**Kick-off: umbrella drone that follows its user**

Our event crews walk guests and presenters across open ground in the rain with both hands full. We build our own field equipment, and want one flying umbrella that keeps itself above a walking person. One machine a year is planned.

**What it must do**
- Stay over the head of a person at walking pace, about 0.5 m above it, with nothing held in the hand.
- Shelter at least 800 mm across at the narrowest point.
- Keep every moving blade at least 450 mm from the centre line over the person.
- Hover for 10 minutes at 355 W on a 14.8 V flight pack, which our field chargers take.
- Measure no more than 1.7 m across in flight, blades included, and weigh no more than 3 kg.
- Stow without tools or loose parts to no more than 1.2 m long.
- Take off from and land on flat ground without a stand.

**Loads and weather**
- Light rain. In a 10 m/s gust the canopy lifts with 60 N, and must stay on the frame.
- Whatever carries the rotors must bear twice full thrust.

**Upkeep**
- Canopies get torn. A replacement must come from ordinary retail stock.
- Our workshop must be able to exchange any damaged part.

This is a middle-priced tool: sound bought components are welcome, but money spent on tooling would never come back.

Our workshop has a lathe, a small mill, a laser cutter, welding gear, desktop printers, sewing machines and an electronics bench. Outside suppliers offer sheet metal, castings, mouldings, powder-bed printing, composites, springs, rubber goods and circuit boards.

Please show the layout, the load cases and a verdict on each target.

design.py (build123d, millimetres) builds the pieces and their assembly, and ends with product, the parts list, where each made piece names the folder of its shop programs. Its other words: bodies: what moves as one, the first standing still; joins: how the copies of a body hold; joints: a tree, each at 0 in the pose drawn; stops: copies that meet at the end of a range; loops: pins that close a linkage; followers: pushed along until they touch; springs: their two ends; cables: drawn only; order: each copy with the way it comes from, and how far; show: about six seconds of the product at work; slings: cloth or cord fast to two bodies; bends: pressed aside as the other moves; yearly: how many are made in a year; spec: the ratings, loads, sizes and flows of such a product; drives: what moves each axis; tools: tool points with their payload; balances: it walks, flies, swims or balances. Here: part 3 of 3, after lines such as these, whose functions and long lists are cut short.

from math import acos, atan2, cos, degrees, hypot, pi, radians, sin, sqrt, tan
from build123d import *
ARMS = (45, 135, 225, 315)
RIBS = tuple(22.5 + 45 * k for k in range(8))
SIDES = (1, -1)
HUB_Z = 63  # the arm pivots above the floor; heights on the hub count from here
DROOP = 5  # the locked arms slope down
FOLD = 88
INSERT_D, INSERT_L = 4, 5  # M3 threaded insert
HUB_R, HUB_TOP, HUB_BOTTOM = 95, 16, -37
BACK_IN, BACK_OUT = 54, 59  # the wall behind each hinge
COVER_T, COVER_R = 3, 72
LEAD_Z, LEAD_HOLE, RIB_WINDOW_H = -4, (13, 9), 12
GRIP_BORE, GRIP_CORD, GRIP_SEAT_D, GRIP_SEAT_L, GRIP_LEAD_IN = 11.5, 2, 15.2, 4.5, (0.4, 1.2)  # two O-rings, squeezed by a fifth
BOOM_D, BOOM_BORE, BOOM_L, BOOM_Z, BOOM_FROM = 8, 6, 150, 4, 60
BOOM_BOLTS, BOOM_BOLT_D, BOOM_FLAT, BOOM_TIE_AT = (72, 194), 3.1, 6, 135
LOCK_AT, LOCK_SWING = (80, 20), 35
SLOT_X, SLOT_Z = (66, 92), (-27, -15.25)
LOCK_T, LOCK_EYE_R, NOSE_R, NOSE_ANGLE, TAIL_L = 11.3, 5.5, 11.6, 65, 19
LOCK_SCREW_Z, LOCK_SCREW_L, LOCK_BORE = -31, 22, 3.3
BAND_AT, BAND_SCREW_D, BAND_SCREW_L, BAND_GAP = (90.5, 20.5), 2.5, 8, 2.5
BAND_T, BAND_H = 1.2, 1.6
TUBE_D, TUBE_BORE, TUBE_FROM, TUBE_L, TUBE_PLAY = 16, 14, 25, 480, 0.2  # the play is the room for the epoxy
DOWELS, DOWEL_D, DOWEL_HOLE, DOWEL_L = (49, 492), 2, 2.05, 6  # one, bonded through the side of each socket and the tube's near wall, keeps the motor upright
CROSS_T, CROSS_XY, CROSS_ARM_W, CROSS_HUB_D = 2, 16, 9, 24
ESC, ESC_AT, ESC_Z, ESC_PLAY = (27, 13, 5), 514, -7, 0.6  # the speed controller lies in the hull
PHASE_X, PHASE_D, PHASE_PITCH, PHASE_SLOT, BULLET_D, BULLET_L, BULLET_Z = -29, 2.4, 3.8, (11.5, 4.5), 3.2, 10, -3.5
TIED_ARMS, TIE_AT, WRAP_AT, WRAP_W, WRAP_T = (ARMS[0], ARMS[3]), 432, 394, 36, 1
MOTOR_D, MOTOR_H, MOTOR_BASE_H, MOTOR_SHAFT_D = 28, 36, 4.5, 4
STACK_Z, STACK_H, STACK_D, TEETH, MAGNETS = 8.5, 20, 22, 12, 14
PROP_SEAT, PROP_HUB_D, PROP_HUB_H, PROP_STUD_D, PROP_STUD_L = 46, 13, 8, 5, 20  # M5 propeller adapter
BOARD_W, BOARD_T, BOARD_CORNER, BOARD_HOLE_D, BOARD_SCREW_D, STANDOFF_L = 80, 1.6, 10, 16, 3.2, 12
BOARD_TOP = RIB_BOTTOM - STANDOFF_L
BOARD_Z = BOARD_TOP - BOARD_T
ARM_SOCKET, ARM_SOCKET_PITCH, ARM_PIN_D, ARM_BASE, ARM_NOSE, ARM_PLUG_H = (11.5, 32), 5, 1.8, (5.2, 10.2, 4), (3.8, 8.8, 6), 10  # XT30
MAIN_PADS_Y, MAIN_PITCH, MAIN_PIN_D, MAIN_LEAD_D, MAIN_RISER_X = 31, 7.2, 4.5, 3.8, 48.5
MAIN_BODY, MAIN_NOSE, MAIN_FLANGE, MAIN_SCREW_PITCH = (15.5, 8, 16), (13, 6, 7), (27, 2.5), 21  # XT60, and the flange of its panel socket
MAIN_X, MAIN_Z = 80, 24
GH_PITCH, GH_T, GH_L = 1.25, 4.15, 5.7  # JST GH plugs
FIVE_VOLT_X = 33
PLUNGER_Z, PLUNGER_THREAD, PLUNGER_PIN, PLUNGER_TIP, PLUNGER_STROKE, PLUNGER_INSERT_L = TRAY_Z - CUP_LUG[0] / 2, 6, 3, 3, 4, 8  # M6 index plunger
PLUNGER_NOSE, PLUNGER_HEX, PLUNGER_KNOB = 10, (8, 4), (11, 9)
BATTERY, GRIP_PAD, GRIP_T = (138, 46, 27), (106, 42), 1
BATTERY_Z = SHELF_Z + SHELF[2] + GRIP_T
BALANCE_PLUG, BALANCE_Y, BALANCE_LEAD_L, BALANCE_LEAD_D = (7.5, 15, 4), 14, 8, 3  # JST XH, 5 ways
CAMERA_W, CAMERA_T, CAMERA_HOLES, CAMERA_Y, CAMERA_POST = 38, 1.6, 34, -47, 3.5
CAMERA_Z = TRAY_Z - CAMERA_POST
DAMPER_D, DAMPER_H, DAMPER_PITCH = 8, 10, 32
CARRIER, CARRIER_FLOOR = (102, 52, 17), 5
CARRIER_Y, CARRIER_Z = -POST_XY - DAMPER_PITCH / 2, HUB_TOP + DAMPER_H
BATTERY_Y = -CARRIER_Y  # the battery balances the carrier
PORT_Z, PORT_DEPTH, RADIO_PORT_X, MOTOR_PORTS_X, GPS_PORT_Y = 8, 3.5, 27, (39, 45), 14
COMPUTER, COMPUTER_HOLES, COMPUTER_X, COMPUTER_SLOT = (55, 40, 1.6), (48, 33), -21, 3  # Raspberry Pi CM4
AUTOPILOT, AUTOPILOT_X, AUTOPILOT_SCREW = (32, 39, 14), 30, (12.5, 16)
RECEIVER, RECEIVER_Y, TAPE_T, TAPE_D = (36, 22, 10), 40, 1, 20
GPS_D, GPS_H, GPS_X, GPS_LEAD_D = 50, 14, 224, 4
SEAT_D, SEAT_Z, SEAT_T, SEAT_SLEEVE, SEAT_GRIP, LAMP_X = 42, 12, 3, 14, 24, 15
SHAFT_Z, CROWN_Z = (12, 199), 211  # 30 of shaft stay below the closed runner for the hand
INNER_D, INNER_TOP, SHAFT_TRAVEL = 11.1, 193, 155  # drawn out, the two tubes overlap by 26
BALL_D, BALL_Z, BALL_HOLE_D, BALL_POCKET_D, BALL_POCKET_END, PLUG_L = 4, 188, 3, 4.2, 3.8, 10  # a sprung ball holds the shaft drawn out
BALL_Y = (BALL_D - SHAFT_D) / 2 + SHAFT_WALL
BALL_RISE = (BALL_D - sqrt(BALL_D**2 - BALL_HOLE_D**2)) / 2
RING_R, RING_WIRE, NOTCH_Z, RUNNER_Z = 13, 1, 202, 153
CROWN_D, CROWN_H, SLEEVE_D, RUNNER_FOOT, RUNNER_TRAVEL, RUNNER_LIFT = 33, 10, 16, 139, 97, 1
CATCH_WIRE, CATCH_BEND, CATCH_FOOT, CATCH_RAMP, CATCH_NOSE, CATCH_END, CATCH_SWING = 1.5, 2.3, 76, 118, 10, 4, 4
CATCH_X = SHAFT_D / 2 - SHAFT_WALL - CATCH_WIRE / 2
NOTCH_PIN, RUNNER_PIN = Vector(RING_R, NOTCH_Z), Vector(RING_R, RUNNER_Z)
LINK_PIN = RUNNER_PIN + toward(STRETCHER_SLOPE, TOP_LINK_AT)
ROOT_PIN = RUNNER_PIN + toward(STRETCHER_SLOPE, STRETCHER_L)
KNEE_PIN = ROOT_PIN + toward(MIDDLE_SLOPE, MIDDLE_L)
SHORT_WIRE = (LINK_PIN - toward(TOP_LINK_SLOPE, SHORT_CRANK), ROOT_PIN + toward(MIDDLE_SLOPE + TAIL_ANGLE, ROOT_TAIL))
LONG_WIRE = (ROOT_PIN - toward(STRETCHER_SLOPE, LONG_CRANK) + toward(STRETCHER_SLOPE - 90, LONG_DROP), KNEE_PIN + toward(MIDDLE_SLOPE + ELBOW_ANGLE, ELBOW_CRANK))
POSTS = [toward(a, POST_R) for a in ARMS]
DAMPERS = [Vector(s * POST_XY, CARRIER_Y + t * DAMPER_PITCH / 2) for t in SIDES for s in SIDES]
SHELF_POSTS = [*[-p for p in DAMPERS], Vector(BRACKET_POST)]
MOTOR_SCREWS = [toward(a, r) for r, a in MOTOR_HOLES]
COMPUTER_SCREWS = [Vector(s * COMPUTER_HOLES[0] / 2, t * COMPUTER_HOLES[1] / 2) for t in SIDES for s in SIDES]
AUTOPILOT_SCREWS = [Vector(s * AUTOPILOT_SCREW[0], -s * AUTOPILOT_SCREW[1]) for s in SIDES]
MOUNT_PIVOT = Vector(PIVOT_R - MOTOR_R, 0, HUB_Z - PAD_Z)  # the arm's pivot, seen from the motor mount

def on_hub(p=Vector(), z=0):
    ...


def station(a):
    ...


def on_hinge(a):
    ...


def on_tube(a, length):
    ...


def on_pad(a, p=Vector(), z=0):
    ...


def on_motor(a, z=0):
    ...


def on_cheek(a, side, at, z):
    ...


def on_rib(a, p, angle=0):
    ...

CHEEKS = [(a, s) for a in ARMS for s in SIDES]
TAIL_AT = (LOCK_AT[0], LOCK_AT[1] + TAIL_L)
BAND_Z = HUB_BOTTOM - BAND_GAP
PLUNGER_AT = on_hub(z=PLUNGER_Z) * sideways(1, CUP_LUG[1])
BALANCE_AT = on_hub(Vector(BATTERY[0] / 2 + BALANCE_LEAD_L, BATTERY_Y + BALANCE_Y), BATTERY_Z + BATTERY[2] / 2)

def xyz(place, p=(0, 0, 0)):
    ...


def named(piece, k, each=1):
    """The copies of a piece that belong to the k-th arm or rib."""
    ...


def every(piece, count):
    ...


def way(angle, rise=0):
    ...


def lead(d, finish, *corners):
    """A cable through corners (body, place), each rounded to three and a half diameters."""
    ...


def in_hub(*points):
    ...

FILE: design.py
def arm_leads(k, a):
    """Supply and signal from the hub through the tube to the speed controller, and the three phases on to the motor."""
    arm, hand, east, north = f"arm {k}", (-1) ** (k - 1), round(sqrt(2) * cos(radians(a))), round(sqrt(2) * sin(radians(a)))
    esc_top, leads = MOUNT_PIVOT.Z - (PHASE_X - MOUNT_PIVOT.X) * tan(radians(DROOP)) + ESC_Z + ESC[2], []

    def run(y, z):
        tube = [(arm, xyz(on_tube(a, at), (0, hand * y, z))) for at in (TUBE_FROM - 5, *DOWELS, ESC_AT)]
        return [("frame", xyz(station(a), (BACK_IN - 2, hand * y, z))), ("frame", xyz(station(a), (BACK_OUT + 3, hand * y, z))), *tube]

    for s, finish in ((-1, "red silicone"), (1, "black silicone")):
        x, y = east * ARM_SOCKET[0], north * (ARM_SOCKET[1] + s * ARM_SOCKET_PITCH / 2)
        leads.append(lead(2.8, finish, *in_hub((x, y, BOARD_TOP + ARM_BASE[2] + ARM_PLUG_H), (x, y, LEAD_Z)), *run(1.5 * s, LEAD_Z)))
    port = east * MOTOR_PORTS_X[north < 0]
    leads.append(lead(1.4, "white silicone", *in_hub((port, PORT_Y, CARRIER_Z + PORT_Z), (port, 2.5 * north, CARRIER_Z + PORT_Z), (port, 2.5 * north, LEAD_Z + 1)), *run(-4.1, LEAD_Z + 1)))
    for s, finish in ((-1, "red silicone"), (0, "black silicone"), (1, "yellow silicone")):
        y = s * PHASE_PITCH
        points = ((-sqrt(MOTOR_D**2 / 4 - y * y), y, CROSS_T + 3), (PHASE_X, y, CROSS_T + 3), (PHASE_X, y, BULLET_Z - BULLET_L / 2), (PHASE_X, y, esc_top))
        leads.append(lead(PHASE_D, finish, *[(arm, xyz(on_pad(a), p)) for p in points]))
    return leads


def main_leads(s, finish):
    """One pole, from the battery to its plug, and from the socket down through the cover to its pad under the power board."""
    y, mid, low = s * MAIN_PITCH / 2, BATTERY_Z + BATTERY[2] / 2, BOARD_Z - MAIN_LEAD_D / 2 - 0.2
    plug, socket = MAIN_X + MAIN_FLANGE[1] + MAIN_BODY[2], MAIN_X + MAIN_FLANGE[1] - MAIN_BODY[2]
    loop, riser, dip = plug + 20 - 2.5 * s, 2.4 * s, HUB_BOTTOM + MAIN_LEAD_D / 2 + 1  # it dips toward the tray, clear of the board's edge
    return [lead(MAIN_LEAD_D, finish, *in_hub((BATTERY[0] / 2, BATTERY_Y - y, mid), (loop, BATTERY_Y - y, mid), (loop, y, MAIN_Z), (plug, y, MAIN_Z))),
            lead(MAIN_LEAD_D, finish, *in_hub((socket, y, MAIN_Z), (MAIN_RISER_X, riser, MAIN_Z), (MAIN_RISER_X, riser, dip), (22 + y, 10 + y, dip), (y, MAIN_PADS_Y, low)))]


PORT_Y, PORT_AT = CARRIER_Y + CARRIER[1] / 2 - PORT_DEPTH + GH_L, CARRIER_Z + PORT_Z
FRONT_Y = CARRIER_Y - CARRIER[1] / 2 + PORT_DEPTH
GPS_PORT = (PORT_DEPTH - GH_L - CARRIER[0] / 2, CARRIER_Y + GPS_PORT_Y, PORT_AT)
BESIDE_BOOM = -(BOOM_D + GPS_LEAD_D) / 2
UMBRELLA = "three-fold umbrella, 8 ribs, 1040 mm, with its sewn pongee cover; 12 mm telescopic shaft cut short and drilled"
PLUNGER = "stainless index plunger M6, sprung pin 3 mm, stroke 4 mm"
MOTOR = "brushless outrunner motor 2220, 625 rpm/V, 14.8 V 15 A 220 W, with M5 propeller adapter"
NYLON, PETG = {"material": "PA12", "finish": "black plastic"}, {"material": "PETG", "finish": "black plastic"}
CLOTH = {"material": "fabric", "finish": "#e6e655 fabric", "inside": "black fabric"}
STEEL = {"material": "stainless steel 304", "finish": "stainless steel"}
SPRING_WIRE = {"material": "stainless spring steel 301", "finish": "stainless steel"}
BLACK_STEEL = {"material": "stainless spring steel 301", "finish": "blackened steel"}
MOULDED = {"material": "PA6-GF30", "finish": "black plastic"}


def thread(male, d, pitch, p, z0, z1):
    return {"male": male, "d": d, "pitch": pitch, "from": [p.X, p.Y, z0], "to": [p.X, p.Y, z1]}


def unit(name, grams, finish, **more):
    return {"bought": name, "grams": grams, "finish": finish, **more}


made = {
    "Hub": NYLON, "Hub cover": PETG, "Shaft collar": PETG, "Tray": NYLON, "Left lock plate": NYLON, "Right lock plate": NYLON, "Arm hinge": NYLON,
    "Pivot pin": {"material": "acetal (POM)", "finish": "black plastic"}, "Motor mount": NYLON, "GPS seat": NYLON,
    "Closing strap": {"material": "fabric", "finish": CLOTH["finish"]}, "Power board": {"material": "FR4", "finish": "green"},
    "Battery shelf": NYLON, "Grip pad": {"material": "rubber EPDM", "finish": "black rubber"},
}
umbrella = {  # piece: copies, and what it is made of
    "Shaft": (1, STEEL), "Inner shaft": (1, STEEL), "Shaft plug": (1, MOULDED), "Shaft ball": (1, STEEL), "Shaft spring": (1, SPRING_WIRE),
    "Runner": (1, MOULDED), "Top notch": (1, MOULDED), "Notch rivet": (1, STEEL), "Runner catch": (1, {**SPRING_WIRE, "flexible": True}), "Top cap": (1, MOULDED),
    "Ring wire": (2, STEEL), "Top link": (8, BLACK_STEEL), "Stretcher": (8, BLACK_STEEL), "Root joint": (8, MOULDED), "Middle rib": (8, BLACK_STEEL), "Knee joint": (8, MOULDED),
    "Elbow joint": (8, MOULDED), "Outer rib": (8, BLACK_STEEL), "Rib tip": (8, MOULDED), "Rib rivet": (24, STEEL), "Short wire": (8, SPRING_WIRE), "Long wire": (8, SPRING_WIRE),
    "Plain panel": (4, CLOTH), "Arm panel": (4, CLOTH),
}
standard = {
    "Insert": f"INSERT M3x{INSERT_L}", "Plunger insert": f"INSERT M{PLUNGER_THREAD}x{PLUNGER_INSERT_L}", "Frame screw": "ISO4762 M3x8", "Board screw": "ISO7380 M3x8", "Collar screw": "TAPPING 2.9x25",
    "Tray screw": "TAPPING 2.9x9.5", "Pivot bolt": "ISO4762 M4x70", "Pivot nut": "ISO10511 M4", "Tube dowel": f"ISO2338 {DOWEL_D}x{DOWEL_L}",
    "Clip screw": "TAPPING 2.2x6.5", "Stem bolt": "ISO4762 M3x25", "Stem nut": "ISO10511 M3",
    "Motor screw": "ISO7380 M3x6", "Pad screw": "ISO4762 M3x12", "Pad nut": "ISO10511 M3", "Propeller washer": "ISO7089 M5",
    "Propeller nut": "ISO7040 M5", "Camera screw": "TAPPING 2.2x6.5", "Computer screw": "ISO4762 M2.5x6", "Controller screw": "ISO4762 M2x16",
    "Shelf screw": "ISO4762 M3x12", "Socket screw": "TAPPING 2.2x6.5", "Boom bolt": "ISO4762 M3x18", "Boom nut": "ISO10511 M3",
}
pieces = {
    **{name: {"folder": name.lower().replace(" ", "_"), **how} for name, how in made.items()},
    **{name: {"bought": what} if "INSERT" in what else {"bought": what, **STEEL} for name, what in standard.items()},
    **{name: {"bought": UMBRELLA, **what} for name, (_, what) in umbrella.items()},
    "Plunger body": {"bought": PLUNGER, **STEEL, "threads": [thread(True, PLUNGER_THREAD, 1, Vector(), 0, -PLUNGER_NOSE)]},
    "Plunger pin": {"bought": PLUNGER, **STEEL},
    "Grip ring": {"bought": f"ORING {GRIP_BORE}x{GRIP_CORD}", "material": "rubber EPDM"},
    "Status lamp": {"bought": "LED 5", "finish": "#20e040 plastic"},
    "Lock screw": unit("stainless socket screw 3 x 22, thread-forming for plastics", 1.5, "stainless steel", threads=[thread(True, 3, -0.5, Vector(), LOCK_SCREW_Z - SLOT_Z[1], -LOCK_SCREW_L)]),

    "Band screw": unit("stainless socket screw 2.5 x 8, thread-forming for plastics", 0.6, "stainless steel", threads=[thread(True, BAND_SCREW_D, -0.45, Vector(), -BAND_GAP, -BAND_SCREW_L)]),
    "Band": unit("rubber band 8 mm bore, 1.2 x 1.6 mm, EPDM", 0.1, "#b02828 rubber", material="rubber EPDM"),
    "Arm tube": unit("roll-wrapped carbon fibre tube 16 x 14 x 480, with two dowel holes", 35, "#26282a plastic", material="carbon fibre"),
    "Boom": unit("carbon fibre tube 8 x 6 x 150, cross-drilled", 5, "#26282a plastic", material="carbon fibre"),
    "Boom tie": unit("cable tie 2.5 mm", 0.2, "black plastic", material="PA6"),
    "Cable tie": unit("cable tie 4.8 mm", 0.5, "black plastic", material="PA6"),
    "Arm clip": {"bought": "spring steel tool clip for 25 mm, 12 wide, 0.9 thick", **BLACK_STEEL, "flexible": True},
    "Motor cross": unit("X mount for 28 mm outrunners, holes 16 x 19 mm", 4, "black anodised aluminium", material="aluminium 6061-T6"),
    "Motor stator": unit(MOTOR, 28, "#303033 paint", threads=[thread(False, 3, 0.5, p, 0, MOTOR_BASE_H) for p in MOTOR_SCREWS]),
    "Motor winding": unit(MOTOR, 13, "copper"),
    "Motor bearing": unit(MOTOR, 1, "stainless steel"),
    "Motor rotor": unit(MOTOR, 36, "#1c1c1e paint", threads=[thread(True, PROP_STUD_D, 0.8, Vector(), PROP_SEAT + PROP_STUD_L, PROP_SEAT + 4)]),
    "Left propeller": unit("propeller 12 x 5.5 inch, clockwise", 19, "#77797c plastic", material="PA6-GF30"),
    "Right propeller": unit("propeller 12 x 5.5 inch, anticlockwise", 19, "#77797c plastic", material="PA6-GF30"),
    "Speed controller": unit("brushless speed controller 35 A, 14.8 V, potted", 7, "#22252c plastic"),
    "Standoff": unit("nylon standoff M3 x 12, male and female", 0.4, "black plastic", material="PA6", threads=[thread(True, 3, 0.5, Vector(), 0, -INSERT_L), thread(False, 3, 0.5, Vector(), STANDOFF_L, STANDOFF_L - 7)]),
    "Damper": unit("vibration damper M3, 8 x 10, male and female", 1.3, "black rubber", threads=[thread(True, 3, 0.5, Vector(), 0, -COVER_T - INSERT_L), thread(False, 3, 0.5, Vector(), DAMPER_H, DAMPER_H - 4)]),
    "Battery socket": unit("XT60 panel socket, 60 A, 100 A peak", 4, "#f0b020 plastic"),
    "Battery plug": unit("XT60 plug of the battery, 60 A, 100 A peak", 3.5, "#f0b020 plastic"),
    "Arm socket": unit("XT30 board socket, 15 A, 30 A peak", 1, "#f0b020 plastic"),
    "Arm plug": unit("XT30 plug, 15 A, 30 A peak", 1, "#f0b020 plastic"),
    "Phase plug": unit("pair of 2 mm gold bullet plugs in shrink sleeve, 25 A", 0.25, "black plastic"),
    **{f"{name} plug": unit(f"JST GH plug, {ways} ways, 1 A a way", 0.1, "#e8e4d8 plastic") for name, ways in (("Signal", 2), ("Radio", 3), ("Supply", 6), ("GPS", 10))},
    "Battery": unit("lithium polymer battery pack 4S 14.8 V 4500 mAh 35C, with XT60 lead and balance lead", 390, "#232a44 plastic"),
    "Balance plug": unit("JST XH balance plug of the battery, 5 ways", 0.4, "#e8e4d8 plastic"),
    "Battery strap": unit("hook-and-loop battery strap 20 mm", 4, "black fabric", material="fabric"),
    "Depth camera": unit("time-of-flight depth camera, 240 x 180, 70 degrees, 5 V 3.5 W", 8, "black plastic"),
    "Controller carrier": unit("flight controller carrier with a slot for a computer module, 5 V 3 A", 105, "#2c2e33 paint",
                               threads=[*[thread(False, 2.5, 0.45, p + Vector(COMPUTER_X, 0), CARRIER[2] - COMPUTER_SLOT, CARRIER[2] - COMPUTER_SLOT - 6) for p in COMPUTER_SCREWS],
                                        *[thread(False, 2, 0.4, p + Vector(AUTOPILOT_X, 0), CARRIER[2], CARRIER[2] - 8) for p in AUTOPILOT_SCREWS]]),
    "Flight controller": unit("flight controller module with gyroscopes, accelerometers and barometer, 5 V 2 W", 31, "#3a3d44 paint"),
    "Computer module": unit("Raspberry Pi Compute Module 4, 5 V 5 W", 12, "#1f6b35 plastic"),
    "Heat sink": unit("self-adhesive heat sink 25 x 25 x 10", 7, "aluminium", material="aluminium 6063-T6"),
    "Radio receiver": unit("2.4 GHz radio receiver, 5 V 0.3 W", 11, "black plastic"),
    "GPS unit": unit("satellite receiver with compass and safety switch, 5 V 1 W", 32, "black plastic"),
    "Foam tape": unit("double-sided foam pad 20 mm", 0.1, "#808080 rubber", material="foam"),
}

bodies = {"frame": ["Hub-1"], "plunger": ["Plunger pin-1"], "ball": ["Shaft ball-1"], "catch": ["Runner catch-1"], "umbrella": ["Shaft-1", "Top notch-1", "Notch rivet-1", "Top cap-1", "Ring wire-1"], "runner": ["Runner-1", "Ring wire-2"]}
INSERTS, CARRIER_PLUGS = every("Insert", len(DAMPERS + SHELF_POSTS + POSTS)), [*every("Signal plug", 4), *every("Supply plug", 2), "Radio plug-1", "GPS plug-1"]
# Screws in metal threads go in with thread-locking compound, which is not listed
joins = [*[[insert, "Hub-1", "press"] for insert in INSERTS], ["Plunger insert-1", "Tray-1", "press"], *[[plug, "Controller carrier-1", "press"] for plug in CARRIER_PLUGS],
         ["Battery plug-1", "Battery socket-1", "press"], ["Grip pad-1", "Battery shelf-1", "glue"],
         *[[strap, wrapped, "tie"] for strap in every("Battery strap", 2) for wrapped in ("Battery-1", "Battery shelf-1")],
         ["Heat sink-1", "Computer module-1", "glue"], ["Foam tape-1", "Hub cover-1", "glue"], ["Foam tape-1", "Radio receiver-1", "glue"], ["Boom tie-1", "Boom-1", "tie"],
         ["Foam tape-2", "GPS seat-1", "glue"], ["Foam tape-2", "GPS unit-1", "glue"], ["Status lamp-1", "GPS seat-1", "glue"]]
joints = [
    {"name": "plunger", "type": "slide", "on": "frame", "moves": "plunger", "at": xyz(PLUNGER_AT), "axis": [0, 1, 0], "range": [0, PLUNGER_STROKE], "holds_by": ["Plunger body-1", "Plunger pin-1"]},
    {"name": "umbrella", "type": "slide", "on": "frame", "moves": "umbrella", "at": [0, 0, HUB_Z], "axis": [0, 0, 1], "range": [0, SHAFT_TRAVEL],
     "after": {"plunger": PLUNGER_STROKE}, "holds_by": ["Plunger pin-1", "Shaft-1"]},
    {"name": "ball", "type": "slide", "on": "frame", "moves": "ball", "at": [0, BALL_Y, BALL_Z], "axis": [0, -1, 0], "range": [0, round(BALL_RISE, 2)]},
    {"name": "catch", "type": "hinge", "on": "umbrella", "moves": "catch", "at": [CATCH_X, 0, CATCH_FOOT], "axis": [0, -1, 0], "range": [0, CATCH_SWING], "flexes": "Runner catch-1"},
    {"name": "runner", "type": "slide", "on": "umbrella", "moves": "runner", "at": [0, 0, RUNNER_Z], "axis": [0, 0, -1], "range": [-RUNNER_LIFT, RUNNER_TRAVEL],
     "after": {"plunger": PLUNGER_STROKE, "umbrella": SHAFT_TRAVEL, "catch": CATCH_SWING}, "holds_by": ["Runner catch-1", "Runner-1"]},
]
stops = [{"joint": "umbrella", "at": 0, "between": ["Shaft-1", "Tray-1"]}, {"joint": "umbrella", "at": SHAFT_TRAVEL, "between": ["Shaft-1", "Inner shaft-1"]},
         {"joint": "runner", "at": -RUNNER_LIFT, "between": ["Runner-1", "Top notch-1"]},
         {"joint": "runner", "at": RUNNER_TRAVEL, "between": ["Root joint-1", "Stretcher-1"]}]
springs = [{"copy": "Shaft spring-1", "from": ["frame", [0, BALL_POCKET_END, BALL_Z]], "to": ["ball", [0, BALL_Y + BALL_D / 2, BALL_Z]]}]
drives, loops, slings, arm_groups, arm_steps, cables = ([] for _ in range(6))
UPWARD, DOWNWARD = [0, 0, 1], [0, 0, -1]


def put(copies, direction, travel):
    return {"put": copies, "from": direction, "travel": travel}


for k, a in enumerate(ARMS, 1):
    arm, hinge, tube, mount, out = f"arm {k}", f"Arm hinge-{k}", f"Arm tube-{k}", f"Motor mount-{k}", way(a, -DROOP)
    ties = [f"Cable tie-{TIED_ARMS.index(a) + 1}"] if a in TIED_ARMS else ["Closing strap-1"] if a == ARMS[1] else []
    motor = [f"Motor stator-{k}", f"Motor winding-{k}", *named("Motor bearing", k, 2)]
    propeller_copy = f"{'Right' if k % 2 else 'Left'} propeller-{(k + 1) // 2}"
    fittings = (("Pivot pin", 2), ("Pivot bolt", 1), ("Pivot nut", 1), ("Tube dowel", 2), ("Speed controller", 1), ("Phase plug", 3),
                ("Motor cross", 1), ("Motor screw", 4), ("Pad screw", 4), ("Pad nut", 4))
    bodies[arm] = [hinge, tube, mount, *ties, *motor, *[copy for piece, each in fittings for copy in named(piece, k, each)]]
    bodies[f"rotor {k}"] = [f"Motor rotor-{k}", propeller_copy, f"Propeller washer-{k}", f"Propeller nut-{k}"]
    joins += [[f"Speed controller-{k}", mount, "glue"]]  # a bead of neutral-cure silicone, which can be cut
    joins += [*[[tie, tube, "tie"] for tie in ties], [f"Arm socket-{k}", "Power board-1", "solder"], [f"Arm plug-{k}", f"Arm socket-{k}", "press"]]
    for socket, peg in zip((hinge, mount), named("Tube dowel", k, 2)):
        joins += [[tube, socket, "glue"], [peg, socket, "glue"]]
    for n, (side, hand) in enumerate(zip(SIDES, ("left", "right")), 2 * k - 1):
        lock, plate = f"{hand} lock {k}", f"{hand.title()} lock plate-{k}"
        bodies[lock] = [plate, f"Band screw-{n + len(CHEEKS)}"]
        joints.append({"name": lock, "type": "hinge", "on": "frame", "moves": lock, "at": xyz(on_cheek(a, side, LOCK_AT, SLOT_Z[0] + LOCK_T / 2)), "axis": [0, 0, side], "range": [0, LOCK_SWING]})
        stops += [{"joint": lock, "at": 0, "between": [plate, hinge]}, {"joint": lock, "at": LOCK_SWING, "between": [plate, "Hub-1"]}]
        springs.append({"copy": f"Band-{n}", "from": ["frame", xyz(on_cheek(a, side, BAND_AT, BAND_Z + BAND_H / 2))], "to": [lock, xyz(on_cheek(a, side, TAIL_AT, BAND_Z + BAND_H / 2))]})
        arm_steps.append(put([plate], way(a + 90 * side), 35))
    joints += [{"name": f"fold {k}", "type": "hinge", "on": "frame", "moves": arm, "at": xyz(on_hinge(a)), "axis": way(a + 90), "range": [0, FOLD], "lifted": True,
                "after": {f"left lock {k}": LOCK_SWING, f"right lock {k}": LOCK_SWING}, "holds_by": [f"Left lock plate-{k}", hinge]},
               {"name": f"rotor {k}", "type": "hinge", "on": arm, "moves": f"rotor {k}", "at": xyz(on_motor(a, STACK_Z)), "axis": [0, 0, (-1) ** (k - 1)]}]
    stops += [{"joint": f"fold {k}", "at": at, "between": [hinge, "Hub-1"]} for at in (0, FOLD)]
    drives.append({"joint": f"rotor {k}", "by": [f"Motor stator-{k}", f"Motor rotor-{k}"], "rated": 0.17, "peak": 0.22, "speed": 39600, "brake": False})
    arm_groups += [
        {"group": f"motor {k}", "steps": [{"put": [*motor, f"Motor rotor-{k}"]}, put([f"Motor cross-{k}"], DOWNWARD, 10), put(named("Motor screw", k, 4), DOWNWARD, 10)]},
        {"group": arm, "steps": [{"put": [hinge]}, put([tube], out, 40), put([mount], out, 45), put(named("Tube dowel", k, 2), way(a + 90), 10),
                                 put([f"Speed controller-{k}"], out, 60), put(named("Phase plug", k, 3), UPWARD, 20),
                                 put([f"@motor {k}"], UPWARD, 15), put(named("Pad screw", k, 4), UPWARD, 50), put(named("Pad nut", k, 4), DOWNWARD, 35),
                                 *[{"put": [tie], "in_place": "wound"} for tie in ties]]},
        put([f"@{arm}"], UPWARD, 45), put([f"Pivot pin-{2 * k - 1}"], way(a + 90), 30), put([f"Pivot pin-{2 * k}"], way(a - 90), 30),
        put([f"Pivot bolt-{k}"], way(a + 90), 85), put([f"Pivot nut-{k}"], way(a - 90), 15)]
    cables += arm_leads(k, a)

for k, a in enumerate(RIBS, 1):
    top, stretcher, middle, outer, short, long = (f"{link} {k}" for link in ("top link", "stretcher", "middle rib", "outer rib", "short wire", "long wire"))
    rivets, axis, following = named("Rib rivet", k, 3), way(a + 90), k % len(RIBS) + 1
    root, rod, knee, elbow, end, tip = (f"{piece}-{k}" for piece in ("Root joint", "Middle rib", "Knee joint", "Elbow joint", "Outer rib", "Rib tip"))
    bodies.update({top: [f"Top link-{k}"], stretcher: [f"Stretcher-{k}", *rivets[:2]], middle: [root, rod, knee, rivets[2]], outer: [elbow, end, tip], short: [f"Short wire-{k}"], long: [f"Long wire-{k}"]})
    for on, moves, p in (("umbrella", top, NOTCH_PIN), ("runner", stretcher, RUNNER_PIN), (stretcher, middle, ROOT_PIN), (middle, outer, KNEE_PIN), (top, short, SHORT_WIRE[0]), (stretcher, long, LONG_WIRE[0])):
        joints.append({"name": moves, "type": "hinge", "on": on, "moves": moves, "at": xyz(on_rib(a, p)), "axis": axis})
    loops += [{"between": pair, "at": xyz(on_rib(a, p)), "axis": axis} for pair, p in (([top, stretcher], LINK_PIN), ([short, middle], SHORT_WIRE[1]), ([long, outer], LONG_WIRE[1]))]
    cloth = f"Arm panel-{(k + 1) // 2}" if k % 2 else f"Plain panel-{k // 2 % 4 + 1}"
    bodies[outer].append(cloth)
    slings.append([cloth, outer, f"outer rib {following}"])
    joins += [[cloth, tip, "sew"], [cloth, f"Rib tip-{following}", "sew"]]

# Supply and signals:
# 14.8 V, 57 A at full throttle: battery, XT60 plug, a pair of 12 AWG leads to the shunts on the power board, four 25 A fuses and XT30 plugs, a pair of 16 AWG leads through each tube to its 35 A speed controller.
# The flight pack is bare cells, as such packs are: the flight controller reads its voltage and current from the power board and lands at 14 V, and a balance charger fills it through its balance lead.
# Each speed controller's leads go in under the mount's nose, plugs first, through the open bore of its arm, and are plugged in from above before the cover goes on.
# Each motor: three phase leads with bullet plugs from its speed controller, which gets signal and ground from a 2-way socket of the carrier; no brake, no encoder.
# 5 V, 2 A, first converter behind its fuse: carrier, flight controller, radio receiver, satellite receiver, compass, safety switch and status lamp; its 6-core lead also brings the current and voltage readings.
# 5 V, 2 A, second converter behind its fuse: computer module and depth camera, whose frames come by the ribbon.
# Each 5 V plug carries its rail on two contacts a pole, 1.7 A at most; the motors' current passes only the XT60 and XT30 plugs.
# Satellite receiver: one 10-core lead outside the boom, with 5 V, TX, RX, the compass's SCL and SDA, safety switch, lamp, 3.3 V, buzzer and ground. Radio receiver: 5 V, signal and ground.
# Stopping: battery plug and safety switch only make it ready. The motors are armed and killed from the transmitter, with the user standing clear; a lost link lands it and disarms it.
# A wind of 5 m/s, judged from its tilt, also makes it land, clear of people.
# The safety switch also stops all four speed controllers, and pulling the battery plug cuts everything.
cables += [
    *main_leads(-1, "red silicone"), *main_leads(1, "black silicone"),
    lead(BALANCE_LEAD_D, "red silicone", ("frame", xyz(BALANCE_AT, (-BALANCE_LEAD_L, 0, 0))), ("frame", xyz(BALANCE_AT))),
    *[lead(2.5, "red silicone", *in_hub((s * FIVE_VOLT_X, 0, BOARD_TOP), (s * FIVE_VOLT_X, 0, PORT_AT), (s * FIVE_VOLT_X, PORT_Y, PORT_AT))) for s in SIDES],
    lead(GPS_LEAD_D, "black silicone", *in_hub((-GPS_X + sqrt(GPS_D**2 / 4 - 9**2), -9, SEAT_Z + 6), (-BOOM_BOLTS[1] + 10, -9, SEAT_Z + 6), (-BOOM_TIE_AT - 20, BESIDE_BOOM, BOOM_Z),
                                               (-BOOM_TIE_AT + 20, BESIDE_BOOM, BOOM_Z), (GPS_PORT[0] - 20, *GPS_PORT[1:]), GPS_PORT)),
    *[lead(0.6, finish, *in_hub((s - GPS_X - LAMP_X, 0, SEAT_Z), (s - GPS_X - LAMP_X, 0, SEAT_Z + TAPE_T))) for s, finish in zip(SIDES, ("red silicone", "black silicone"))],
    lead(2, "black silicone", *in_hub((10, RECEIVER_Y - RECEIVER[1] / 2, HUB_TOP + 6), (10, 16, HUB_TOP + 6), (RADIO_PORT_X, 8, PORT_AT), (RADIO_PORT_X, PORT_Y, PORT_AT))),
    lead(0.3, "white plastic", *in_hub((0, CAMERA_Y - CAMERA_W / 2, CAMERA_Z + 1.5), (0, FRONT_Y - 10, CAMERA_Z + 1.5), (0, FRONT_Y - 10, PORT_AT), (0, FRONT_Y, PORT_AT))),
    lead(1.6, "red silicone", *in_hub((CAMERA_W / 2, CAMERA_Y, CAMERA_Z + 2), (CAMERA_W / 2 + 9, CAMERA_Y, CAMERA_Z - 1), (CAMERA_W / 2 + 7, FRONT_Y + 1, CAMERA_Z - 3), (14, FRONT_Y - 12, CAMERA_Z - 2),
                                      (14, FRONT_Y - 12, PORT_AT), (16, FRONT_Y, PORT_AT))),
]

order = [
    {"put": ["Hub-1"]}, put(INSERTS[:-len(POSTS)], UPWARD, 10), put(INSERTS[-len(POSTS):], DOWNWARD, 30), *arm_steps,
    put(every("Lock screw", 8), DOWNWARD, 30), put(every("Band screw", 16), DOWNWARD, 12), {"put": every("Band", 8), "in_place": "wound"}, *arm_groups,
    put(every("Standoff", 4), DOWNWARD, 30), {"group": "board", "steps": [{"put": ["Power board-1"]}, put(every("Arm socket", 4), UPWARD, 10)]},
    put(["@board"], DOWNWARD, 25), put(every("Board screw", 4), DOWNWARD, 15), put(every("Arm plug", 4), UPWARD, 45),
    {"group": "tray", "steps": [{"put": ["Tray-1"]}, put(["Plunger insert-1"], [0, 1, 0], 12), put(["Depth camera-1"], DOWNWARD, 10), put(every("Camera screw", 4), DOWNWARD, 10),
                                *[put([f"{piece}-{k}"], way(a, 90 - DROOP - FOLD), 35) for k, a in enumerate(ARMS, 1) for piece in ("Arm clip", "Clip screw")]]},
    put(["@tray"], DOWNWARD, 25), put(every("Tray screw", 8), DOWNWARD, 15),
    {"group": "boom", "steps": [{"put": ["GPS seat-1"]}, put(["Boom-1"], [1, 0, 0], 30), put(["Boom bolt-2"], UPWARD, 25), put(["Boom nut-2"], DOWNWARD, 10),
                                put(["Status lamp-1"], UPWARD, 15), put(["Foam tape-2"], UPWARD, 5), put(["GPS unit-1"], UPWARD, 5)]},
    put(["@boom"], [-1, 0, 0], 25), put(["Boom bolt-1"], UPWARD, 25), put(["Boom nut-1"], DOWNWARD, 10), put(["Grip ring-1"], UPWARD, 10), put(["Grip ring-2"], UPWARD, 10),
    put(["Hub cover-1"], UPWARD, 10), put(every("Damper", 4), UPWARD, 15), put(["Controller carrier-1"], UPWARD, 15), put(every("Frame screw", 4), UPWARD, 25),
    put(["Computer module-1", "Flight controller-1"], UPWARD, 10), put(every("Computer screw", 4) + every("Controller screw", 2), UPWARD, 20), put(["Heat sink-1"], UPWARD, 10),
    put(CARRIER_PLUGS[:-1], [0, 1, 0], 8), put(CARRIER_PLUGS[-1:], [-1, 0, 0], 8), {"put": ["Boom tie-1"], "in_place": "wound"},
    put(["Shaft collar-1"], UPWARD, 10), put(every("Collar screw", 2), UPWARD, 30), put(["Foam tape-1"], UPWARD, 10), put(["Radio receiver-1"], UPWARD, 10),
    put(["Battery shelf-1"], UPWARD, 20), put(every("Shelf screw", len(SHELF_POSTS)), UPWARD, 25), put(["Grip pad-1"], UPWARD, 10),
    put(["Battery socket-1"], [1, 0, 0], 20), put(every("Socket screw", 2), [1, 0, 0], 10),
    put(["Battery-1", "Balance plug-1"], UPWARD, 20), {"put": every("Battery strap", 2), "in_place": "wound"},
    put([copy for piece, (count, _) in umbrella.items() for copy in every(piece, count)], UPWARD, CROWN_Z),
    put(["Stem bolt-1"], [1, 0, 0], 30), put(["Stem nut-1"], [-1, 0, 0], 12), put(["Plunger body-1", "Plunger pin-1"], [0, 1, 0], 20),
    put(every("Left propeller", 2) + every("Right propeller", 2), UPWARD, 25), put(every("Propeller washer", 4), UPWARD, 15), put(every("Propeller nut", 4), UPWARD, 15),
    put(["Battery plug-1"], [1, 0, 0], 15),
]

ROTORS, FOLDS = ([f"{joint} {k}" for k in range(1, 5)] for joint in ("rotor", "fold"))
LOCKS = [f"{hand} lock {k}" for k in range(1, 5) for hand in ("left", "right")]
THRUST = 12  # newtons of one rotor at full throttle
UPLIFT = 60  # newtons of a 10 m/s gust under the canopy

product = {
    "name": "Self-following flying umbrella",
    "yearly": 1,
    "pieces": pieces,
    "bodies": bodies,
    "joins": joins,
    "joints": joints,
    "stops": stops,
    "loops": loops,
    "slings": slings,
    "springs": springs,
    "followers": [{"joint": "ball", "between": ["Shaft ball-1", "Shaft-1"], "toward": 1}],
    "bends": [[f"Arm clip-{k}", f"Arm hinge-{k}"] for k in range(1, 5)],  # the locks hold the arms open, and the clips hold them folded
    "drives": drives,
    "tools": [{"on": "Depth camera-1", "at": xyz(on_hub(Vector(0, CAMERA_Y), CAMERA_Z - 10)), "payload_kg": 0}],  # it carries only its own umbrella
    "balances": True,
    "cables": cables,
    "order": order,
    "show": [
        {"light": True, "move": dict.fromkeys(ROTORS, 1440), "seconds": 2.5, "steady": True},
        {"move": {**dict.fromkeys(LOCKS, LOCK_SWING), "plunger": PLUNGER_STROKE}, "seconds": 0.3},
        {"move": {**dict.fromkeys(FOLDS, FOLD), "umbrella": SHAFT_TRAVEL}, "seconds": 1.2},
        {"move": {**dict.fromkeys(FOLDS, 0), "umbrella": 0}, "seconds": 1.2},
        {"move": {**dict.fromkeys(LOCKS, 0), "plunger": 0}, "seconds": 0.3},
        {"move": dict.fromkeys(ROTORS, 2160), "seconds": 1.2, "steady": True},
    ],
    "spec": {
        "grams": 2620,
        "volts": 14.8, "watts": 355, "run_hours": 0.17,  # in hover
        "loads": [{"on": f"Motor mount-{k}", "newtons": THRUST, "way": UPWARD, "at": xyz(on_pad(a))} for k, a in enumerate(ARMS, 1)]
                 + [{"joint": "fold 1", "newton_metres": 13}, {"on": "Shaft-1", "newtons": UPLIFT, "way": UPWARD, "at": [0, 0, SHAFT_Z[1]]}],
    },
}
